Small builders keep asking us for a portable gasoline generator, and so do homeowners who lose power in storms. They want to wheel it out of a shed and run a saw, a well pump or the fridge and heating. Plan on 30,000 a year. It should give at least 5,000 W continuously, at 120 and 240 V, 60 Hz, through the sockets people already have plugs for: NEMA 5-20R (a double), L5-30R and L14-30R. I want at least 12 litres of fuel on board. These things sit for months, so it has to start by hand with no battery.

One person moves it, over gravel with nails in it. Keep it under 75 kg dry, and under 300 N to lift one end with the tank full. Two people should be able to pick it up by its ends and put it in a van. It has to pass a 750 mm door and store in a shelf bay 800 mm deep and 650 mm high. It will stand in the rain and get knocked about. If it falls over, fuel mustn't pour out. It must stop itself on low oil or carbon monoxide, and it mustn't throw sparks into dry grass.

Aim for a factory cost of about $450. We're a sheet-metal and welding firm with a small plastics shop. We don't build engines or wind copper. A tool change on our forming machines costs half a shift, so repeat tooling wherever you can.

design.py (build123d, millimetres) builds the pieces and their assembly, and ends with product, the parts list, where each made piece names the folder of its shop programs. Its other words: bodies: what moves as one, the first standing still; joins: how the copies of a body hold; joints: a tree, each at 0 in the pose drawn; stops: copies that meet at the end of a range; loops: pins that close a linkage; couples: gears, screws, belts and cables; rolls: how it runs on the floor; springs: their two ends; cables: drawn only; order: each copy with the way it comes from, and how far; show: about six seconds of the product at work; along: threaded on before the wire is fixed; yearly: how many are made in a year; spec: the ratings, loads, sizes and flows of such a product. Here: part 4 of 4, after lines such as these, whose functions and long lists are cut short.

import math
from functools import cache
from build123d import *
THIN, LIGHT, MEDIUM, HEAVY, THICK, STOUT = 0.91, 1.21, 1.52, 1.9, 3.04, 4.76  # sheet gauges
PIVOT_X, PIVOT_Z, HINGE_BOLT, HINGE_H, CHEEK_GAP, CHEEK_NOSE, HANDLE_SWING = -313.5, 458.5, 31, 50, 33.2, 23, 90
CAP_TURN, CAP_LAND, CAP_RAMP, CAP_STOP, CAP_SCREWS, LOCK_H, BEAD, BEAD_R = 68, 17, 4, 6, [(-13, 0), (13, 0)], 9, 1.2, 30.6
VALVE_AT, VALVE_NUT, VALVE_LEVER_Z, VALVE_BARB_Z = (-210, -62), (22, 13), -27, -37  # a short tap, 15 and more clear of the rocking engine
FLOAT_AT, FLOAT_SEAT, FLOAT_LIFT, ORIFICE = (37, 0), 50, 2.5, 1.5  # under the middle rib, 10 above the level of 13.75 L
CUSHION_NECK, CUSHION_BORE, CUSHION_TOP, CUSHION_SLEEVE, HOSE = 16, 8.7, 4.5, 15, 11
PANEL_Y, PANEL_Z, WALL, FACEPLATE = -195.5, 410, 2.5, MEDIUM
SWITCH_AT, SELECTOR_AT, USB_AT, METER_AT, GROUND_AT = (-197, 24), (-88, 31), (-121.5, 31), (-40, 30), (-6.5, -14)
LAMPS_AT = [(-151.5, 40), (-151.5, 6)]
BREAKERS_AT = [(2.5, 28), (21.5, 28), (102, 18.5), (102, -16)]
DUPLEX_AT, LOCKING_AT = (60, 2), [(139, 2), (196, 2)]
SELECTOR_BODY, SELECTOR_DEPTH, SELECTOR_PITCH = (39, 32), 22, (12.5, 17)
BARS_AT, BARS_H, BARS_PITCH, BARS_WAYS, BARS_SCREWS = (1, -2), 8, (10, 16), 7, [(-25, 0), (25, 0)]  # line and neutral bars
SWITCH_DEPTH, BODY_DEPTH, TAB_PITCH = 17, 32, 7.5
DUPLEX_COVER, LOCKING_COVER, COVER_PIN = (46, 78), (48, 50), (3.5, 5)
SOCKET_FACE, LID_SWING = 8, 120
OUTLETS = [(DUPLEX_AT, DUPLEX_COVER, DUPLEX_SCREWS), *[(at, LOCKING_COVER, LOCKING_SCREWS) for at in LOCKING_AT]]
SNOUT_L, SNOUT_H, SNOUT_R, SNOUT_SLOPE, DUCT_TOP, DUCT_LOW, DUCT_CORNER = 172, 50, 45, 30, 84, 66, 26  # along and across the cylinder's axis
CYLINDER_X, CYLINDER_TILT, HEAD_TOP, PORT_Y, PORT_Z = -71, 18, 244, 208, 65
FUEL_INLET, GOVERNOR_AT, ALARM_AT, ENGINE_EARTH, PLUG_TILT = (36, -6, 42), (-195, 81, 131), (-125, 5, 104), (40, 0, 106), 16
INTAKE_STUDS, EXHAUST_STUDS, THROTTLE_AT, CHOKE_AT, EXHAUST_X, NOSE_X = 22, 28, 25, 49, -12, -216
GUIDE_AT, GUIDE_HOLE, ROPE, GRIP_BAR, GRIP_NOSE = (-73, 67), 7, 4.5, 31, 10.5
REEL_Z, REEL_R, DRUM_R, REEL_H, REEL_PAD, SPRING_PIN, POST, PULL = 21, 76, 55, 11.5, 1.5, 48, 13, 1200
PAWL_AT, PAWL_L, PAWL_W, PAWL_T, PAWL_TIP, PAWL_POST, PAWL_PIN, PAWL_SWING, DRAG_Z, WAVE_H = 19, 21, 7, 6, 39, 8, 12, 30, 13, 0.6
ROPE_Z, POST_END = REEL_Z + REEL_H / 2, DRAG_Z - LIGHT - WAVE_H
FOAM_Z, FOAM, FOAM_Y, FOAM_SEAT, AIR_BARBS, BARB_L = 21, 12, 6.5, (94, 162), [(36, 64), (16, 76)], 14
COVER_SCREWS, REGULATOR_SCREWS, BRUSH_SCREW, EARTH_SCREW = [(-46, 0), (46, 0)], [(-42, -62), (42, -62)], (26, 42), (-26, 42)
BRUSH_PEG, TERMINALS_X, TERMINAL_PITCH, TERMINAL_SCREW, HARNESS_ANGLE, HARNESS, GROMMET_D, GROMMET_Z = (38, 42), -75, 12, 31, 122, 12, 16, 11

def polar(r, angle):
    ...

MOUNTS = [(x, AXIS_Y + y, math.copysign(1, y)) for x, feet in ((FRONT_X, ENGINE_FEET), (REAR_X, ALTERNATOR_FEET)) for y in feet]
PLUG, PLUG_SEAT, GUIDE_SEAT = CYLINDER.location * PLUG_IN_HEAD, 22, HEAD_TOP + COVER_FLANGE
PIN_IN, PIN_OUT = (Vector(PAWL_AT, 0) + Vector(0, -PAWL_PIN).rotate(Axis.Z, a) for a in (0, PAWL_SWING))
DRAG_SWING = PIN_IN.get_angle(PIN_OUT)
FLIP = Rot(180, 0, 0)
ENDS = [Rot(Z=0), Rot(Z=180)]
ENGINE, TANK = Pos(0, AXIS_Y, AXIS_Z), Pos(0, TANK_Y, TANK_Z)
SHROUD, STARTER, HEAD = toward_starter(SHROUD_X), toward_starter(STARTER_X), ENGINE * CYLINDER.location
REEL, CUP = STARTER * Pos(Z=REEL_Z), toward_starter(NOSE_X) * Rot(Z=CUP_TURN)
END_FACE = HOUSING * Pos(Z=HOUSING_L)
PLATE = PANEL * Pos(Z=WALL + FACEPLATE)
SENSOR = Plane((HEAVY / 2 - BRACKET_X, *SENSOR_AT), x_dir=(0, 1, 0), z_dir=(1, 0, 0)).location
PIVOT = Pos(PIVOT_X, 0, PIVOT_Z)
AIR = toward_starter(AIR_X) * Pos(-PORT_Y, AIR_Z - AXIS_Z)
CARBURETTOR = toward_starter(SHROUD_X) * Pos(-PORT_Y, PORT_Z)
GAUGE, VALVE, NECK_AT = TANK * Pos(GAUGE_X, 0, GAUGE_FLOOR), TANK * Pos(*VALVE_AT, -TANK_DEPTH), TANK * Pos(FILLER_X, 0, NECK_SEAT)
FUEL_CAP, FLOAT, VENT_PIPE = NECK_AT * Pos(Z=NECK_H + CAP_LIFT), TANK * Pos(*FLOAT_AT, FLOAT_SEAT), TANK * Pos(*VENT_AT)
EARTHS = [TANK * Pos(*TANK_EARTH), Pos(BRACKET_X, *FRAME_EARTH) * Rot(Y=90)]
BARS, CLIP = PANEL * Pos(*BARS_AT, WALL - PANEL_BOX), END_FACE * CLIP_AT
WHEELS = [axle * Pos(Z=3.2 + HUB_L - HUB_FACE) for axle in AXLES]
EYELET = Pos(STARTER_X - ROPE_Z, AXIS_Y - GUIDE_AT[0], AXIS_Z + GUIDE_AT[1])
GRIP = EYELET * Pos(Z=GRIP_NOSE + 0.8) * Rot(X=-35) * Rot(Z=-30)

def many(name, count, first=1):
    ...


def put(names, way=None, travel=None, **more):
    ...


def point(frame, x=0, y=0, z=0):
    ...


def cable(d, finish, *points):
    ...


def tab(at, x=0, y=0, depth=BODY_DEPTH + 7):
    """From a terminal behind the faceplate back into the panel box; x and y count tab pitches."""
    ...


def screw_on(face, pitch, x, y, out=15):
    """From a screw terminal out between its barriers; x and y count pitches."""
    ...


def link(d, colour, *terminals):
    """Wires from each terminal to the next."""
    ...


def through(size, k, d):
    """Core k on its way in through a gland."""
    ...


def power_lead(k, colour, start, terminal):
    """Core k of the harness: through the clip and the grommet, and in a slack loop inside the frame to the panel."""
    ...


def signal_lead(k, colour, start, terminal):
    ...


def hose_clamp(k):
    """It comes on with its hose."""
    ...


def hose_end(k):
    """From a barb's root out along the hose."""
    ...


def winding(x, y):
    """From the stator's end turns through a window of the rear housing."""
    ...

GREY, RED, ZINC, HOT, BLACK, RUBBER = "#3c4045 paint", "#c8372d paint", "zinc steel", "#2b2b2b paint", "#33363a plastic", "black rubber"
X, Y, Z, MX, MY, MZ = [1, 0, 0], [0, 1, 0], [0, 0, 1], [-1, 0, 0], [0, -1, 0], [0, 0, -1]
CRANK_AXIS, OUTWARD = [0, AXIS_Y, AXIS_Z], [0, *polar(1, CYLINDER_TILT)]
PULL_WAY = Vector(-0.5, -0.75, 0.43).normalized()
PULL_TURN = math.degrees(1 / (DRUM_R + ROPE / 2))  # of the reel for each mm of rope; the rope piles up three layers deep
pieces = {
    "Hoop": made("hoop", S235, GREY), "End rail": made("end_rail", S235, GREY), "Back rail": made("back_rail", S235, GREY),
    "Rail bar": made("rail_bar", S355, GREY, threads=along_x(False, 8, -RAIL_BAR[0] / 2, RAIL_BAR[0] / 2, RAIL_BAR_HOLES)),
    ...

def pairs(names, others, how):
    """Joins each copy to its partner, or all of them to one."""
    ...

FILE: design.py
def hinge(name, on, at, axis, span=None, **more):
    return {"name": name, "type": "hinge", "on": on, "moves": name, "at": at, "axis": axis, **({"range": span} if span else {}), **more}


HOOPS = many("Hoop", 2)

joins = [
    # Frame, handle and muffler: MIG welds; nuts: projection welds; tank: a seam weld, neck and spigot by ring projection, vent by TIG
    ["Hoop-1", "Hoop-2", "weld"], *pairs(["End rail-1", "Hoop-2"], "Rail bar-1", "weld"), *pairs(many("End rail", 2), HOOPS[::-1], "weld"), *pairs(HOOPS, "Back rail-1", "weld"),
    *pairs(many("Cross member", 2), HOOPS[::-1], "weld"), *pairs(many("Wheel lug", 2), "Hoop-1", "weld"),
    *pairs(["Sensor bracket-1", "Panel bracket-1"], many("End rail", 2), "weld"),
    *pairs(many("Weld nut M6", 11), ["End rail-1"] * 2 + ["End rail-2"] * 2 + ["Sensor bracket-1"] * 2 + ["Panel bracket-1"] * 2 + ["Fan shroud-1"] * 3, "weld"),
    *pairs(many("Gauge nut", 2), "Tank top-1", "weld"), ["Weld nut M10-1", "Cross member-2", "weld"],
    ["Knuckle-1", "Handle-1", "weld"], *pairs([*many("Hinge cheek", 2), "Handle stop-1"], "Hinge plate-1", "weld"), *pairs(many("Hinge cheek", 2), "Handle stop-1", "weld"),
    *pairs(["Tank bottom-1", "Filler neck-1"], "Tank top-1", "weld"), *pairs(["Vent tube-1", "Valve spigot-1"], "Tank bottom-1", "weld"), ["Vent valve-1", "Vent tube-1", "weld"],
    *pairs(["Baffle-1", *many("Muffler end", 2), *many("Shield post", 5), *many("Stay post", 2)], "Muffler shell-1", "weld"),
    *pairs(["Exhaust flange-1", "Muffler end-1"], "Exhaust pipe-1", "weld"), ["Tail pipe-1", "Muffler end-2", "weld"],
    *pairs(["Handle grip-1", "Handle plug-1"], "Handle-1", "press"), ["Handle buffer-1", "Hinge plate-1", "glue"],
    *pairs(many("Tyre", 2), many("Wheel centre", 2), "press"), *pairs(many("Hub cap", 2), many("Wheel centre", 2), "snap"),
    *pairs(many("Axle clip", 2), many("Axle pin", 2), "clamp"), ["Strainer-1", "Tank top-1", "rests"],
    ["Rotor-1", "Engine crank-1", "press"],  # a 1:5 taper that the rotor bolt draws tight
    ["Bearing inner ring-1", "Rotor-1", "press"],  # on the rotor's ground k5 journal, drawn at its nominal size
    ["Rope eyelet-1", "Starter housing-1", "stake"], ["Air lid-1", "Air box-1", "snap"],
    *pairs(["Engine switch-1", "Selector switch-1", "USB outlet-1", "Meter-1", "Gas lamp-1", "Oil lamp-1"], "Faceplate-1", "snap"),
]

joints = [
    hinge("handle", "frame", point(PIVOT), Y, [0, HANDLE_SWING], holds_by="hand"),
    hinge("near wheel", "frame", point(WHEELS[0]), Y), hinge("far wheel", "frame", point(WHEELS[1]), Y),
    hinge("crank", "frame", CRANK_AXIS, X),
    hinge("reel", "frame", point(REEL), X, [0, PULL * PULL_TURN]),
    hinge("drag plate", "reel", point(REEL), MX, [0, DRAG_SWING], holds_by=["Wave washer-1", "Drag plate-1"]),
    *[hinge(f"pawl {k + 1}", "reel", point(REEL * half, PAWL_AT), MX, [0, PAWL_SWING]) for k, half in enumerate(ENDS)],
    {"name": "grip", "type": "slide", "on": "frame", "moves": "grip", "at": point(GRIP), "axis": PULL_WAY, "range": [0, PULL], "slack": True},  # hangs on the rope and is pulled any way
    hinge("fuel lever", "frame", point(VALVE, z=VALVE_LEVER_Z), X, [0, 90], holds_by=["Fuel valve-1", "Fuel lever-1"]),
    hinge("choke", "frame", point(CARBURETTOR, 0, 17, CHOKE_AT), MZ, [0, 40], holds_by=["Carburettor-1", "Choke lever-1"]),
    hinge("engine rocker", "frame", point(PLATE, *SWITCH_AT, 1), MX, [0, 16], holds_by=["Engine switch-1", "Engine rocker-1"]),
    hinge("selector rocker", "frame", point(PLATE, *SELECTOR_AT, 1), MX, [0, 16], holds_by=["Selector switch-1", "Selector rocker-1"]),
    *[hinge(name, "frame", point(PLATE, x, y + cover[1] / 2 + COVER_PIN[0], COVER_PIN[1]), MX, [0, LID_SWING], holds_by="hand")
      for name, ((x, y), cover, _) in zip(("duplex lid", "lid 120", "lid 240"), OUTLETS)],
    {"name": "fuel cap", "type": "turn-slide", "on": "frame", "moves": "fuel cap", "at": point(NECK_AT), "axis": Z, "range": {"turn": [0, CAP_TURN], "slide": [0, 40]},
     "after": {"fuel cap.turn": CAP_TURN}, "comes_out": True, "holds_by": "hand"},
    {"name": "vent float", "type": "slide", "on": "frame", "moves": "vent float", "at": point(FLOAT), "axis": Z, "range": [0, FLOAT_LIFT], "holds_by": "load"},
]

order = [
    put("Hoop-1"), put("Hoop-2", MX, 30), put(many("Cross member", 2), MZ, 40), put("Wheel lug-1", [-0.5, 0, 0.87], 50), put("Wheel lug-2", [-0.5, 0, 0.87], 50),
    *[step for k, (bracket, way) in enumerate((("Sensor bracket-1", X), ("Panel bracket-1", MX))) for step in (
        {"group": f"rail {k + 1}", "steps": [put(f"End rail-{k + 1}"), *([put("Rail bar-1", X, 50)] if k == 0 else []),
                                            put(many("Weld nut M6", 2, 2 * k + 1), MZ, 10), put(bracket, way, 60), put(many("Weld nut M6", 2, 2 * k + 5), Y, 10)]},
        put(f"@rail {k + 1}", way, 70))],
    put("Back rail-1", Y, 30), put("Weld nut M10-1", MZ, 25),
    {"group": "leg", "steps": [put("Leg-1"), put(many("Foot", 2), MZ, 20), put(many("Foot sleeve", 2), MZ, 20), put(many("Foot bolt", 2), MZ, 30), put(many("Foot nut", 2), Z, 15)]},
    put("@leg", MZ, 40), put(many("Leg bolt", 2), MZ, 30), put(many("Leg nut", 2), Z, 20),
    *[put([f"Mount {part}-{k}" for part in ("base", "rubber", "top")], Z, 40) for k in range(1, 5)], put(many("Mount nut", 4), MZ, 25),
    put("Bump stop-1", Z, 50), put("Lock nut-1", MZ, 25),
    {"group": "shroud", "steps": [put("Fan shroud-1"), put(many("Weld nut M6", 3, 9), X, 20)]},
    {"group": "rotor", "steps": [put("Rotor-1"), put(["Bearing inner ring-1", "Bearing outer ring-1"], X, 20)]},
    {"group": "power unit", "steps": [
        put([f"{part}-1" for part in ("Engine block", "Engine crank", "Valve cover", "Oil alarm", "Carburettor", "Choke lever", "Dipstick")]),
        put("@shroud", path=[[-8, 0, 0], [0, -12, -4], [-102, 0, 0]]), put(many("Shroud bolt", 4), MX, 20), hose_clamp(1),
        put("Air guide-1", OUTWARD, 90), put(many("Cover bolt", 4), OUTWARD, 20), put("Spark plug cap-1", [0, *polar(1, CYLINDER_TILT + PLUG_TILT)], 40),
        put("@rotor", X, 110), put("Stator-1", X, 170), put("Rear housing-1", X, 70), put(many("Tie bolt", 4), X, 140),
        put("Rotor bolt-1", X, 240), put("Earth screw-2", Z, 15)]},
    put("@power unit", path=[[0, 0, 45], [0, 12, 0], [0, 0, 430]]), put("Starter cup-1", MX, 100), put("Flywheel nut-1", MX, 100),
    *[put(f"Engine nut-{k + 1}", path=[[0, 0, 18], [0, 220 * side, 0]]) for k, (_, _, side) in enumerate(MOUNTS)],
    put("Brush block-1", path=[[3, 0, 0], [0, 0, 17], [90, 0, 0]]), put(["Regulator-1", "Terminal block-1", "Harness clip-1"], X, 20),
    put([*many("Alternator screw", 5), "Earth screw-1", "Clip screw-1"], X, 25),
    {"group": "end cover", "steps": [put("End cover-1"), put("Grommet-1", MX, 25)]},
    put("@end cover", X, 50), put(many("Alternator screw", 2, 6), X, 60),
    {"group": "reel", "steps": [put("Reel-1"), put("Recoil spring-1", MX, 15)]},  # the spring is pushed out of its keeper into the reel
    {"group": "starter", "steps": [
        put("Starter housing-1"), put("Rope eyelet-1", Z, 10), put("@reel", X, 40), put(many("Pawl", 2), X, 25), put("Drag plate-1", X, 20),
        put("Wave washer-1", X, 20), put("Post washer-1", X, 20), put("Post screw-1", X, 35), put("Starter grip-1", Z, 20)]},
    put("@starter", MX, 80), put(many("Starter bolt", 3), MX, 30),
    put("Air stay-1", MX, 80), put("Air stay bolt-1", MX, 30), put("Intake gasket-1", MX, 15),
    {"group": "air box", "steps": [put("Air box-1"), hose_clamp(3)]}, put("@air box", MX, 30), put(many("Intake sleeve", 2), MX, 30),
    put(many("Intake nut", 2), MX, 30), put("Air box sleeve-1", MX, 35), put("Air box screw-1", MX, 35), put("Air filter-1", MX, 20), put("Air lid-1", MX, 30), put("Lid screw-1", MX, 35),
    {"group": "muffler", "steps": [
        put("Muffler shell-1"), put("Baffle-1", X, 110), put("Muffler end-1", MX, 20), put("Muffler end-2", X, 20), put("Exhaust pipe-1", MX, 60), put("Tail pipe-1", X, 70),
        put("Exhaust flange-1", MX, 15), put(many("Stay post", 2), MY, 20), put(many("Shield post", 3), Y, 20), put(many("Shield post", 2, 4), Z, 20),
        put("Spark screen-1", X, 20), put("Screen screw-1", Z, 15)]},
    put("Exhaust gasket-1", X, 25), put("@muffler", path=[[20, 0, 0], [0, 0, 20], [330, 0, 0]]), put(many("Exhaust nut", 2), X, 20),
    put("Muffler stay-1", X, 80), put("Stay bolt-1", X, 30), put(many("Stay screw", 2), MY, 15),
    put("Heat shield-1", path=[[0, 2, 0], [0, 0, 20], [250, 0, 0]]), put(many("Shield bolt", 3), Y, 20), put(many("Shield bolt", 2, 4), Z, 20),
    {"group": "tank top", "steps": [put("Tank top-1"), put("Filler neck-1", Z, 20), put(many("Gauge nut", 2), MZ, 60)]},
    {"group": "tank", "steps": [
        put("Tank bottom-1"), put("Valve spigot-1", MZ, 20), put("Vent tube-1", MZ, 130), put(["Vent valve-1", "Vent float-1"], Z, 20), put("@tank top", Z, 60),
        put("Gauge ring-1", Z, 10), put("Fuel gauge-1", Z, 125), put(many("Gauge screw", 2), Z, 20), put("Valve seal-1", MZ, 10), put(["Fuel valve-1", "Valve nut-1", "Fuel lever-1"], MZ, 20),
        hose_clamp(0), hose_clamp(2), put("Earth bolt-1", Z, 15), put("Earth nut-1", MZ, 15), put(many("Cushion", 4), MZ, 20), put(many("Cushion sleeve", 4), Z, 20)]},
    put("@tank", Z, 220), put("Strainer-1", Z, 65),
    {"group": "fuel cap", "steps": [put("Cap lock-1"), put("Cap seal-1", Z, 10), put("Fuel cap-1", Z, 25), put(many("Cap screw", 2), MZ, 25)]},
    put("@fuel cap", Z, 30, turn={"at": point(NECK_AT), "axis": Z, "angle": CAP_TURN}),
    put("Earth bolt-2", X, 15), put("Earth nut-2", MX, 15),
    put("Gas sensor-1", X, 8), put(many("Sensor screw", 2), MX, 20),
    {"group": "panel", "steps": [
        put("Faceplate-1"), put(["Engine switch-1", "Engine rocker-1"], MY, 35), put(["Selector switch-1", "Selector rocker-1"], Y, 20),
        put(["USB outlet-1", "Meter-1", "Gas lamp-1", "Oil lamp-1"], MY, 45),
        put([*many("Breaker 25 A", 2), "Breaker 20 A-1", "Breaker 30 A-1"], Y, 20), put(many("Breaker nut", 4), MY, 15),
        put("Duplex outlet-1", Y, 20), put(["Duplex cover-1", "Duplex lid-1"], MY, 20), put(["Outlet 120 V-1", "Lid 120 V-1"], MY, 50), put(["Outlet 240 V-1", "Lid 240 V-1"], MY, 50),
        put(many("Outlet screw", 4) + many("Duplex screw", 2), Y, 50), put("Ground stud-1", Y, 20), put("Ground nut-1", MY, 20), put("Ground nut-2", MY, 20)]},
    {"group": "panel box", "steps": [
        put("Panel housing-1"), put(["Power gland-1", "Signal gland-1"], Y, 15), put(["Power gland nut-1", "Signal gland nut-1"], MY, 80),
        put("Bar block-1", MY, 80), put(many("Bar screw", 2), Y, 15)]},
    put("@panel box", path=[[0, 0, 3], [0, -130, 0]]), put(many("Panel sleeve", 4), MY, 30), put("@panel", MY, 70), put(many("Panel bolt", 4) + many("Panel screw", 2), MY, 30),
    put(many("Tank washer", 4), Z, 15), put(many("Tank bolt", 4), Z, 35),
    {"group": "hinge", "steps": [put("Hinge plate-1"), put(many("Hinge cheek", 2), MX, 20), put("Handle stop-1", Z, 20), put("Handle buffer-1", MX, 50)]},
    put("@hinge", MX, 20), put(many("Hinge bolt", 2), MX, 60),
    {"group": "handle", "steps": [put("Handle-1"), put("Knuckle-1", MX, 40), put("Pivot sleeve-1", Y, 40), put("Handle plug-1", Z, 15), put("Handle grip-1", MY, 120)]},
    put("@handle", MX, 50), put("Pivot bolt-1", Y, 60), put("Pivot nut-1", MY, 20),
    *[step for k, way in ((1, MY), (2, Y)) for step in (
        {"group": f"wheel {k}", "steps": [put(f"Wheel centre-{k}"), put(f"Tyre-{k}", way, 60)]},
        put(f"Axle washer-{k}", way, 10), put(f"@wheel {k}", way, 20), put(f"Axle pin-{k}", way, 115), put(f"Axle clip-{k}", MX, 35), put(f"Hub cap-{k}", way, 15))],
]

# Each winding has its own 25 A breaker; the selector puts the second in parallel with the first (left screws) or in series (right screws)
POWER, SIGNAL = 4.4, 2.2  # 10 and 18 AWG
LINE_1, START_2, MIDDLE, NEUTRAL, END_2, LINE_2 = (screw_on(PLATE * Pos(*SELECTOR_AT, -SELECTOR_DEPTH) * FLIP, SELECTOR_PITCH, x, y, 24) for y in (-0.5, 0.5) for x in (-1, 0, 1))
LINE_BAR, NEUTRAL_BAR = ([screw_on(BARS * Pos(Z=BARS_H), BARS_PITCH, x - 3, y) for x in range(BARS_WAYS)] for y in (0.5, -0.5))
STUDS = [[point(END_FACE, TERMINALS_X, (1.5 - k) * TERMINAL_PITCH, z) for z in (17, 26)] for k in range(4)]
WINDINGS = ("black", "white", "blue", "red")
FEEDS, LOADS = ([tab(at, 0, y) for at in BREAKERS_AT] for y in (1, -1))
DUPLEX_L, DUPLEX_N, DUPLEX_E = (tab(DUPLEX_AT, 0, y, BODY_DEPTH + 2) for y in (2, 0, -2))
L5_L, L5_N, L5_E = (tab(LOCKING_AT[0], *polar(2, 90 + 120 * k), BODY_DEPTH + 2) for k in range(3))
L14_X, L14_N, L14_Y, L14_E = (tab(LOCKING_AT[1], *polar(2, 90 + 90 * k), BODY_DEPTH + 2) for k in range(4))
USB_L, USB_N, METER_L, METER_N = (tab(at, 0, y) for at in (USB_AT, METER_AT) for y in (0.5, -0.5))
STOP, STOP_E, GAS, GAS_E, OIL, OIL_E = (tab(at, 0, y, SWITCH_DEPTH + 7) for at in (SWITCH_AT, *LAMPS_AT) for y in (0.5, -0.5))
EARTH = [point(PLATE, *GROUND_AT, -z) for z in (7, BODY_DEPTH)]
TANK_STUD, FRAME_STUD = ([point(earth, z=-z) for z in (8, 18)] for earth in EARTHS)
SENSOR_TABS = [[point(SENSOR, 12, y * TAB_PITCH, 29), (-228, -129, 400 + 4 * y)] for y in (1, 0, -1)]
MAGNETO, ALARM = ([point(ENGINE * Pos(*ALARM_AT), 0, y, z) for z in (23, 36)] for y in (-TAB_PITCH, TAB_PITCH))

cables = [
    {"d": ROPE, "finish": "white fabric", "through": [["reel", point(STARTER, -DRUM_R - ROPE / 2, 0, ROPE_Z)], ["frame", point(EYELET, z=-8), Z], ["frame", point(EYELET), Z],
                                                      ["grip", point(GRIP, z=-GRIP_NOSE)], ["grip", point(GRIP, z=GRIP_BAR - 10)]]},
    cable(HOSE, RUBBER, *hose_end(0), (-213, 35, 377), (-213, 64, 355), (-207, 72, 328), *hose_end(1)[::-1]),  # fuel hose
    cable(HOSE, RUBBER, *hose_end(2), (-150, 25, 396), (-186, 85, 385), (-192, 114, 358), *hose_end(3)[::-1]),  # vent hose
    cable(HOSE, RUBBER, *[point(HEAD, x, -15, HEAD_TOP + z) for x, z in ((-43, 11), (-70, 13), (-98, 11))], (-172, 128, 372), (-180, 100, 345), *[point(AIR, *AIR_BARBS[0], -z) for z in (BARB_L + 10, 2)]),  # breather hose
    cable(7, RUBBER, *[point(HEAD, x, -DUCT_TOP - up, s) for x, up, s in ((-70, -1, 140), (-62, 7, 160), (-35, 7, 225))], point(ENGINE * PLUG, -11, 0, PLUG_SEAT + 38)),  # plug lead
    cable(2.5, ZINC, point(ENGINE, *GOVERNOR_AT), point(CARBURETTOR, 0, 55, THROTTLE_AT)),  # governor rod
    *[cable(POWER, f"{colour} plastic", *winding(-62 + 3 * k, 30 + 5 * k), point(END_FACE, -63, 24 - 3 * k, 24), *STUDS[k][::-1]) for k, colour in enumerate(WINDINGS)],  # leads of the stator
    *[power_lead(k, WINDINGS[k], [*STUDS[k], point(END_FACE, 5 * k - 74, 36, 24)], terminal) for k, terminal in enumerate((FEEDS[0], NEUTRAL_BAR[6], [*START_2, point(PLATE, 60, 26, -BODY_DEPTH - 16)], FEEDS[1]))],

    power_lead(4, "green", [point(END_FACE, *EARTH_SCREW, z) for z in (5, 16)], EARTH),
    cable(POWER, "green plastic", *FRAME_STUD, (215, -100, 395), *through(25, 5, POWER), *EARTH[::-1]),  # earth of the frame
    cable(POWER, "green plastic", *TANK_STUD, (240, -140, 468), *FRAME_STUD[::-1]),  # earth of the tank
    cable(POWER, "green plastic", *[point(ENGINE * Pos(*ENGINE_EARTH), x, 0, z) for x, z in ((6.5, 0), (20, 8))], (130, -105, 356), (235, -118, 365), *FRAME_STUD[::-1]),  # earth of the engine
    *[cable(SIGNAL, f"{colour} plastic", *winding(side * x, -36), point(END_FACE, side * 31, y, 16))
      for colour, x, y in (("blue", 56, -58), ("brown", 48, -54)) for side in (-1, 1)],  # exciter and sensing windings to the regulator
    *[cable(SIGNAL, "red plastic", point(END_FACE, side * 12, -50, 14), point(END_FACE, side * 28, 0, 18), point(END_FACE, side * 5, 40, 15)) for side in (-1, 1)],  # regulator to brushes
    *[wire for way, end in zip(LINE_BAR[3:], (LINE_1, LOADS[0], FEEDS[2], FEEDS[3])) for wire in link(POWER, "black", way, end)],
    *[wire for way, end in zip(NEUTRAL_BAR[1:], (NEUTRAL, MIDDLE, DUPLEX_N, L5_N, L14_N)) for wire in link(POWER, "white", way, end)],
    *link(POWER, "red", LOADS[1], END_2), *link(POWER, "red", LINE_2, L14_Y), *link(POWER, "black", LOADS[2], DUPLEX_L), *link(POWER, "black", LOADS[3], L5_L, L14_X),
    *link(SIGNAL, "black", LINE_BAR[0], METER_L), *link(SIGNAL, "black", DUPLEX_L, USB_L), *link(SIGNAL, "white", NEUTRAL_BAR[1], METER_N), *link(SIGNAL, "white", DUPLEX_N, USB_N),
    *link(POWER, "green", NEUTRAL_BAR[0], EARTH, DUPLEX_E, L5_E, L14_E), *link(SIGNAL, "green", EARTH, OIL_E, GAS_E, STOP_E),
    *[signal_lead(k, *lead) for k, lead in enumerate((("black", MAGNETO, STOP), ("yellow", ALARM, OIL), ("black", SENSOR_TABS[0], STOP), ("red", SENSOR_TABS[1], GAS), ("green", SENSOR_TABS[2], GAS_E)))],
]

product = {
    "name": "Portable gasoline generator 6000 W", "yearly": 30000, "pieces": pieces, "joins": joins, "joints": joints, "order": order, "cables": cables,
    "bodies": {
        "frame": ["Hoop-1"],
        "handle": ["Handle-1", "Knuckle-1", "Handle plug-1", "Handle grip-1"],
        "near wheel": ["Wheel centre-1", "Tyre-1", "Hub cap-1"], "far wheel": ["Wheel centre-2", "Tyre-2", "Hub cap-2"],
        "crank": ["Engine crank-1", "Starter cup-1", "Flywheel nut-1", "Rotor-1", "Rotor bolt-1", "Bearing inner ring-1"],
        "reel": ["Reel-1"], "drag plate": ["Drag plate-1"], "pawl 1": ["Pawl-1"], "pawl 2": ["Pawl-2"], "grip": ["Starter grip-1"],
        "fuel lever": ["Fuel lever-1"], "choke": ["Choke lever-1"], "engine rocker": ["Engine rocker-1"], "selector rocker": ["Selector rocker-1"],
        "duplex lid": ["Duplex lid-1"], "lid 120": ["Lid 120 V-1"], "lid 240": ["Lid 240 V-1"],
        "fuel cap": ["Fuel cap-1", "Cap seal-1", "Cap lock-1", *many("Cap screw", 2)], "vent float": ["Vent float-1"],
    },
    "stops": [{"joint": "handle", "at": 0, "between": ["Handle-1", "Handle buffer-1"]}, {"joint": "handle", "at": HANDLE_SWING, "between": ["Knuckle-1", "Handle stop-1"]},
              *[{"joint": "fuel cap.turn", "at": end, "between": ["Cap lock-1", "Filler neck-1"]} for end in (0, CAP_TURN)]],
    "springs": [{"copy": "Recoil spring-1", "from": ["frame", point(REEL, 10.4, 0, WALL + 4)], "to": ["reel", point(REEL, SPRING_PIN, -2.35, WALL + 4)]}],
    "loops": [{"between": ["drag plate", f"pawl {k + 1}"], "type": "slot", "at": point(STARTER * half, PIN_IN.X, PIN_IN.Y, DRAG_Z - LIGHT / 2), "axis": X,
               "along": [0, -PIN_IN.X, PIN_IN.Y]} for k, half in enumerate(ENDS)],
    "couples": [{"follows": "reel", "drive": "grip", "ratio": PULL_TURN, "cable": True}],
    "rolls": {"along": X, "wheels": [["near wheel", "Tyre-1"], ["far wheel", "Tyre-2"]]},
    "spec": {
        "volts": 240, "watts": 6000, "grams": 65000, "size": [685, 610, 565],
        "loads": [{"joint": "handle", "newtons": 300}, {"joint": "crank", "newton_metres": 20}],
        "flows": [{"of": "petrol", "bar": 0.02, "in": point(NECK_AT, z=-10), "out": point(VALVE, 0, 24, VALVE_BARB_Z), "open": {"fuel lever": 0}, "shut": {"fuel lever": 90}, "bore": 3}],
    },
    "show": [
        {"move": {"choke": 40, "engine rocker": 16}, "seconds": 0.6}, {"move": {"drag plate": DRAG_SWING}, "seconds": 0.2},
        {"move": {"grip": 720 / PULL_TURN, "crank": 720}, "seconds": 1, "steady": True},
        {"move": {"drag plate": 0}, "seconds": 0.1},
        {"move": {"grip": 0, "crank": 1800, "choke": 0}, "seconds": 1, "steady": True},
        {"move": {"crank": 4320, "duplex lid": LID_SWING, "lid 120": LID_SWING, "lid 240": LID_SWING}, "light": True, "seconds": 1.6, "steady": True},
        {"move": {"engine rocker": 0, "fuel lever": 90, "duplex lid": 0, "lid 120": 0, "lid 240": 0}, "seconds": 0.6},
        {"move": {"handle": HANDLE_SWING}, "seconds": 1},
    ],
}
